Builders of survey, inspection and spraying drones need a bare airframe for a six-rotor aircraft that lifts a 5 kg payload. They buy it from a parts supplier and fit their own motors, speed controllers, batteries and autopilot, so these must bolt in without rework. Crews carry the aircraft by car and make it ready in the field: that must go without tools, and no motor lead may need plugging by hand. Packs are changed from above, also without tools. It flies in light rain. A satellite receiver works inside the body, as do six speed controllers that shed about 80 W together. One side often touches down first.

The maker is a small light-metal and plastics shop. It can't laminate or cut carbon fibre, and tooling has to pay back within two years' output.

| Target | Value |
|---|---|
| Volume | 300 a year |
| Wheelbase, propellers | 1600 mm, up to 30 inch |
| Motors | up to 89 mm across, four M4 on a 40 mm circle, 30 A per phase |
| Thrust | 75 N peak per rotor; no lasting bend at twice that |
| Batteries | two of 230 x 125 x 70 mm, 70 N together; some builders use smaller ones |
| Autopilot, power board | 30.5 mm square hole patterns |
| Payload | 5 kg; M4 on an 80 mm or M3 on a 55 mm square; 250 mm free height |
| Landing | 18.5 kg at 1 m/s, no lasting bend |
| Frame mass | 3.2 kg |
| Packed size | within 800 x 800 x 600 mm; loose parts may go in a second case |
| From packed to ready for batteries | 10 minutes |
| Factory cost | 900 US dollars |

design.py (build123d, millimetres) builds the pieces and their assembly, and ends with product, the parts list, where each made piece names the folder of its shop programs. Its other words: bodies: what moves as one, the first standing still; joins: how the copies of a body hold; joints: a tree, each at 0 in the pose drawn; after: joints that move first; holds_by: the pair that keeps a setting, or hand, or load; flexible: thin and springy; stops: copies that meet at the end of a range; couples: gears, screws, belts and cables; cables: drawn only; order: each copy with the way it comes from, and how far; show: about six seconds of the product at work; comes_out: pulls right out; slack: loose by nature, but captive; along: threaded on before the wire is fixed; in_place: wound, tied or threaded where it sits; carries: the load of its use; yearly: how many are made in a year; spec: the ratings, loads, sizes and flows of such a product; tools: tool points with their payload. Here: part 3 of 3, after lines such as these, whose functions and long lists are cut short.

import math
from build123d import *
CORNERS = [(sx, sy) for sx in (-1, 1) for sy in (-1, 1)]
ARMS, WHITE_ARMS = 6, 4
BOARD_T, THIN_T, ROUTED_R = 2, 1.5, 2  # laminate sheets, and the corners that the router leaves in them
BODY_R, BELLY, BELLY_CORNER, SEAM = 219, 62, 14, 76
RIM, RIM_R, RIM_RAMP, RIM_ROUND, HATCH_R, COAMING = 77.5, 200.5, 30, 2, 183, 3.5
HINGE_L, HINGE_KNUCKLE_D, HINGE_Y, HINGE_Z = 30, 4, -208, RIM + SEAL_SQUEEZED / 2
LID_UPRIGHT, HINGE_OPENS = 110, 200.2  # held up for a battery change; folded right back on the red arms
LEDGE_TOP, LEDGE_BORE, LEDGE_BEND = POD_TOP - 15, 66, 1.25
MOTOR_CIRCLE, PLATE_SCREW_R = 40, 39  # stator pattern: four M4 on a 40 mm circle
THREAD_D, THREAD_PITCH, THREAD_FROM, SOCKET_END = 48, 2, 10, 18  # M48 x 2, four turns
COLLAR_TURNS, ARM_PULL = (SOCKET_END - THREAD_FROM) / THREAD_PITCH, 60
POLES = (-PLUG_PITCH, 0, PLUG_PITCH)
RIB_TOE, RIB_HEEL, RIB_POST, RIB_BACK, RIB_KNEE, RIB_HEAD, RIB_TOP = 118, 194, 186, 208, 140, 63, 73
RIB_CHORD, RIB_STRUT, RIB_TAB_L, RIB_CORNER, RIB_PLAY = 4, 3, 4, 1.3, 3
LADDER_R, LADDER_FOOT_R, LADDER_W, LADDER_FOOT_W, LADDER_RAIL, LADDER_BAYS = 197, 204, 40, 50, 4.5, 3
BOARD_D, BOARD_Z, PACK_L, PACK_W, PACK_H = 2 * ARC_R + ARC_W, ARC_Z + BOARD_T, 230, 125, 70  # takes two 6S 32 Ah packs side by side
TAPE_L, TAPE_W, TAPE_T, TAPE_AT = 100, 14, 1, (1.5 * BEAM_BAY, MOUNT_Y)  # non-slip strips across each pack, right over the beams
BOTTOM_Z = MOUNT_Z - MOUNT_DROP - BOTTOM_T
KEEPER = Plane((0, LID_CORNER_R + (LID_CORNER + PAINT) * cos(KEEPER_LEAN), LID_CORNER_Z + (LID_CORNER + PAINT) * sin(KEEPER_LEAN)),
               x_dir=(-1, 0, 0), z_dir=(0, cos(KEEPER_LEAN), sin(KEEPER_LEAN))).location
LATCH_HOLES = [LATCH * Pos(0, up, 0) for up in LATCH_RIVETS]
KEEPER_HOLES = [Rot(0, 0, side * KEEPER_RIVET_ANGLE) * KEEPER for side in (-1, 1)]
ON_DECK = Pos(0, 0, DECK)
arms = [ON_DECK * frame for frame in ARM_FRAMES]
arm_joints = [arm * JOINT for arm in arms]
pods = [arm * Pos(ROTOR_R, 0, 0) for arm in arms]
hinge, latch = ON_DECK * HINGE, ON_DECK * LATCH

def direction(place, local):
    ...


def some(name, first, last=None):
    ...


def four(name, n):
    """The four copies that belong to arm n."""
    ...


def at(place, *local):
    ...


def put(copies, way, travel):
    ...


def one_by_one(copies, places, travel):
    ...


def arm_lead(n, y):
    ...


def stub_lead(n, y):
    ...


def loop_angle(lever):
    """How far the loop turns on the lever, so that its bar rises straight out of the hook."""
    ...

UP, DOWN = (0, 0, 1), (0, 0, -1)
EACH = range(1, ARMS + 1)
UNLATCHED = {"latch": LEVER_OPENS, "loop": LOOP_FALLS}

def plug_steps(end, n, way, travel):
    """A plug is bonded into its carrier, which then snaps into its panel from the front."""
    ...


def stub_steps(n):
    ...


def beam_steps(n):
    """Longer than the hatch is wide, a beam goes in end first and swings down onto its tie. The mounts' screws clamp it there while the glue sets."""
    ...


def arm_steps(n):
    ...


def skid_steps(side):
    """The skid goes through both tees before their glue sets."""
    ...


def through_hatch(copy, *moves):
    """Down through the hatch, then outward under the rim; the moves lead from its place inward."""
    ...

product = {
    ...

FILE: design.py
    # The frame has no supply of its own: packs (12S, 45.6 V), their protection, main plug and six controllers are the buyer's. A controller draws
    # about 7 A in hover and gives three phases of 30 A at most, over 14 AWG leads: controller plug, stub plug, arm plug, motor plug.
    # The controllers are stuck with thermal tape on the aluminium belly between the spokes: the shell, in the rotors' wash, sheds their 80 W.
    "cables": [run(n, y) for n in EACH for run in (stub_lead, arm_lead) for y in POLES],

    "order": [
        {"put": ["Body-1"]},
        *(through_hatch(f"Doubler-{n}", direction(place, (HATCH_R - BODY_R - 10, 0, 0))) for n, place in zip(EACH, arms)),
        *(step for n in EACH for step in stub_steps(n)),
        put(["Eye-1"], UP, 10),
        put(["Grommet-1"], DOWN, 10),
        put(["Floor plate-1"], UP, BELLY + RIM + 10),
        *(step for n in (1, 2) for step in beam_steps(n)),
        *(through_hatch(f"Rib-{n}", direction(place, (-RIB_PLAY, 0, 0)), [0, 0, 1], direction(place, (HATCH_R - RIB_BACK, 0, 0))) for n, place in zip(EACH, arms)),
        *(through_hatch(f"Ladder-{n}", direction(ON_DECK * Rot(0, 0, angle), (-LADDER_W, 0, 0))) for n, angle in zip(EACH, (0, 90, 180, 180, 270, 0))),
        {"put": ["Nut plate-1"], "path": [[0, 30, 0], [0, 0, 20]]},
        put(some("Controller plug", 1, ARMS), UP, BELLY + RIM + 10),
        *(step for side in (1, 2) for step in (
            {"group": f"arc {side}", "steps": [{"put": [f"Support arc-{side}"]}, put(four("Clinch nut", side), DOWN, 5)]},
            put([f"@arc {side}"], UP, BELLY + RIM))),
        *(step for n, place in zip(EACH, arm_joints) for step in (put([f"Lock ring-{n}"], direction(place, UP), 15), *plug_steps("Stub", n, direction(place, UP), 65))),
        *(step for n in (1, 2) for step in (
            {"group": f"leg {n}", "steps": [{"put": [f"Leg-{n}"]}, *({"put": [f"Bush-{k}"], "along": f"Leg-{n}"} for k in (n, n + 2))]},
            put([f"@leg {n}"], DOWN, 30))),
        put(["Bottom board-1"], DOWN, 20),
        put(some("Bottom screw", 1, 8), DOWN, 15),
        *(step for side in (1, 2) for step in skid_steps(side)),
        {"group": "board", "steps": [{"put": ["Centre board-1"]}, put(some("Battery tape", 1, 4), UP, 10),
                                      *({"put": some(name, 1, 2), "in_place": "threaded"} for name in ("Long strap", "Cross strap"))]},
        put(["@board"], UP, BELLY + RIM),
        put(some("Board screw", 1, 8), UP, BELLY + RIM),
        put(["Seal-1"], UP, 10),
        put(["Rim leaf-1"], UP, 10),
        put(some("Hinge screw", 1, 2), UP, 10),
        {"group": "ring", "steps": [{"put": ["Lid ring-1"]}, put(["Hinge plate-1"], UP, 20), put(["Lid leaf-1"], DOWN, 10), put(some("Hinge screw", 3, 4), DOWN, 10)]},
        {"group": "lid", "steps": [{"put": ["Lid-1"]}, put(["Keeper-1"], direction(KEEPER, UP), 10),
                                    *one_by_one(some("Keeper rivet", 1, 2), KEEPER_HOLES, 10), put(["@ring"], DOWN, 25)]},
        put(["@lid"], UP, 30),
        put(["Hinge pin-1"], (1, 0, 0), HINGE_L + 5),
        {"put": ["Latch base-1", "Latch lever-1", "Latch loop-1"], "path": [direction(latch, (0, 4, 0)), direction(latch, (0, 0, 20))]},
        *one_by_one(some("Latch rivet", 1, 2), LATCH_HOLES, 10),
        *(step for n in EACH for step in arm_steps(n)),
    ],
    "show": [
        {"move": {f"collar {n}": 360 * COLLAR_TURNS for n in EACH}, "seconds": 0.8},
        {"move": {f"collar {n}": 360 * ARM_PULL / THREAD_PITCH for n in EACH}, "seconds": 0.7},
        {"move": {f"collar {n}": 360 * COLLAR_TURNS for n in EACH}, "seconds": 0.7},
        {"move": {f"collar {n}": 0 for n in EACH}, "seconds": 0.8},
        {"move": {"latch": 65, "loop": loop_angle(65)}, "seconds": 0.3},
        {"move": UNLATCHED, "seconds": 0.3},
        {"move": {"lid": LID_UPRIGHT}, "seconds": 1.1},
        {"move": {"lid": 0}, "seconds": 1.1},
        {"move": {"latch": 65, "loop": loop_angle(65)}, "seconds": 0.3},
        {"move": {"latch": 0, "loop": 0}, "seconds": 0.3},
    ],
    "tools": [{"on": "Bottom board-1", "at": [0, 0, BOTTOM_Z], "payload_kg": 5}],
    "carries": [{"on": ["Centre board-1"], "newtons": 70}, {"on": ["Bottom board-1"], "newtons": 50}],
    # Twice a rotor's peak thrust on one arm; packs and payload at 6.6 g, a level landing at 1 m/s with 18.5 kg.
    # That landing puts 230 to 300 N on a foot and 340 MPa at most in a leg, which springs back from 1.45 m/s; a skid's tip does from 230 N.
    "spec": {"grams": 3200, "mates": [["Motor plate-1", f"PCD {MOTOR_CIRCLE}"]],
             "loads": [{"on": "Motor plate-1", "newtons": 150, "way": list(UP), "at": at(pods[0], 0, 0, LEDGE_TOP)},
                       {"on": "Bottom board-1", "newtons": 330, "way": list(DOWN)},
                       *({"on": "Centre board-1", "newtons": 460 / len(CORNERS), "way": list(DOWN), "at": at(ON_DECK, sx * TAPE_AT[0], sy * TAPE_AT[1], BOARD_Z + THIN_T)}
                         for sx, sy in CORNERS)]},
}
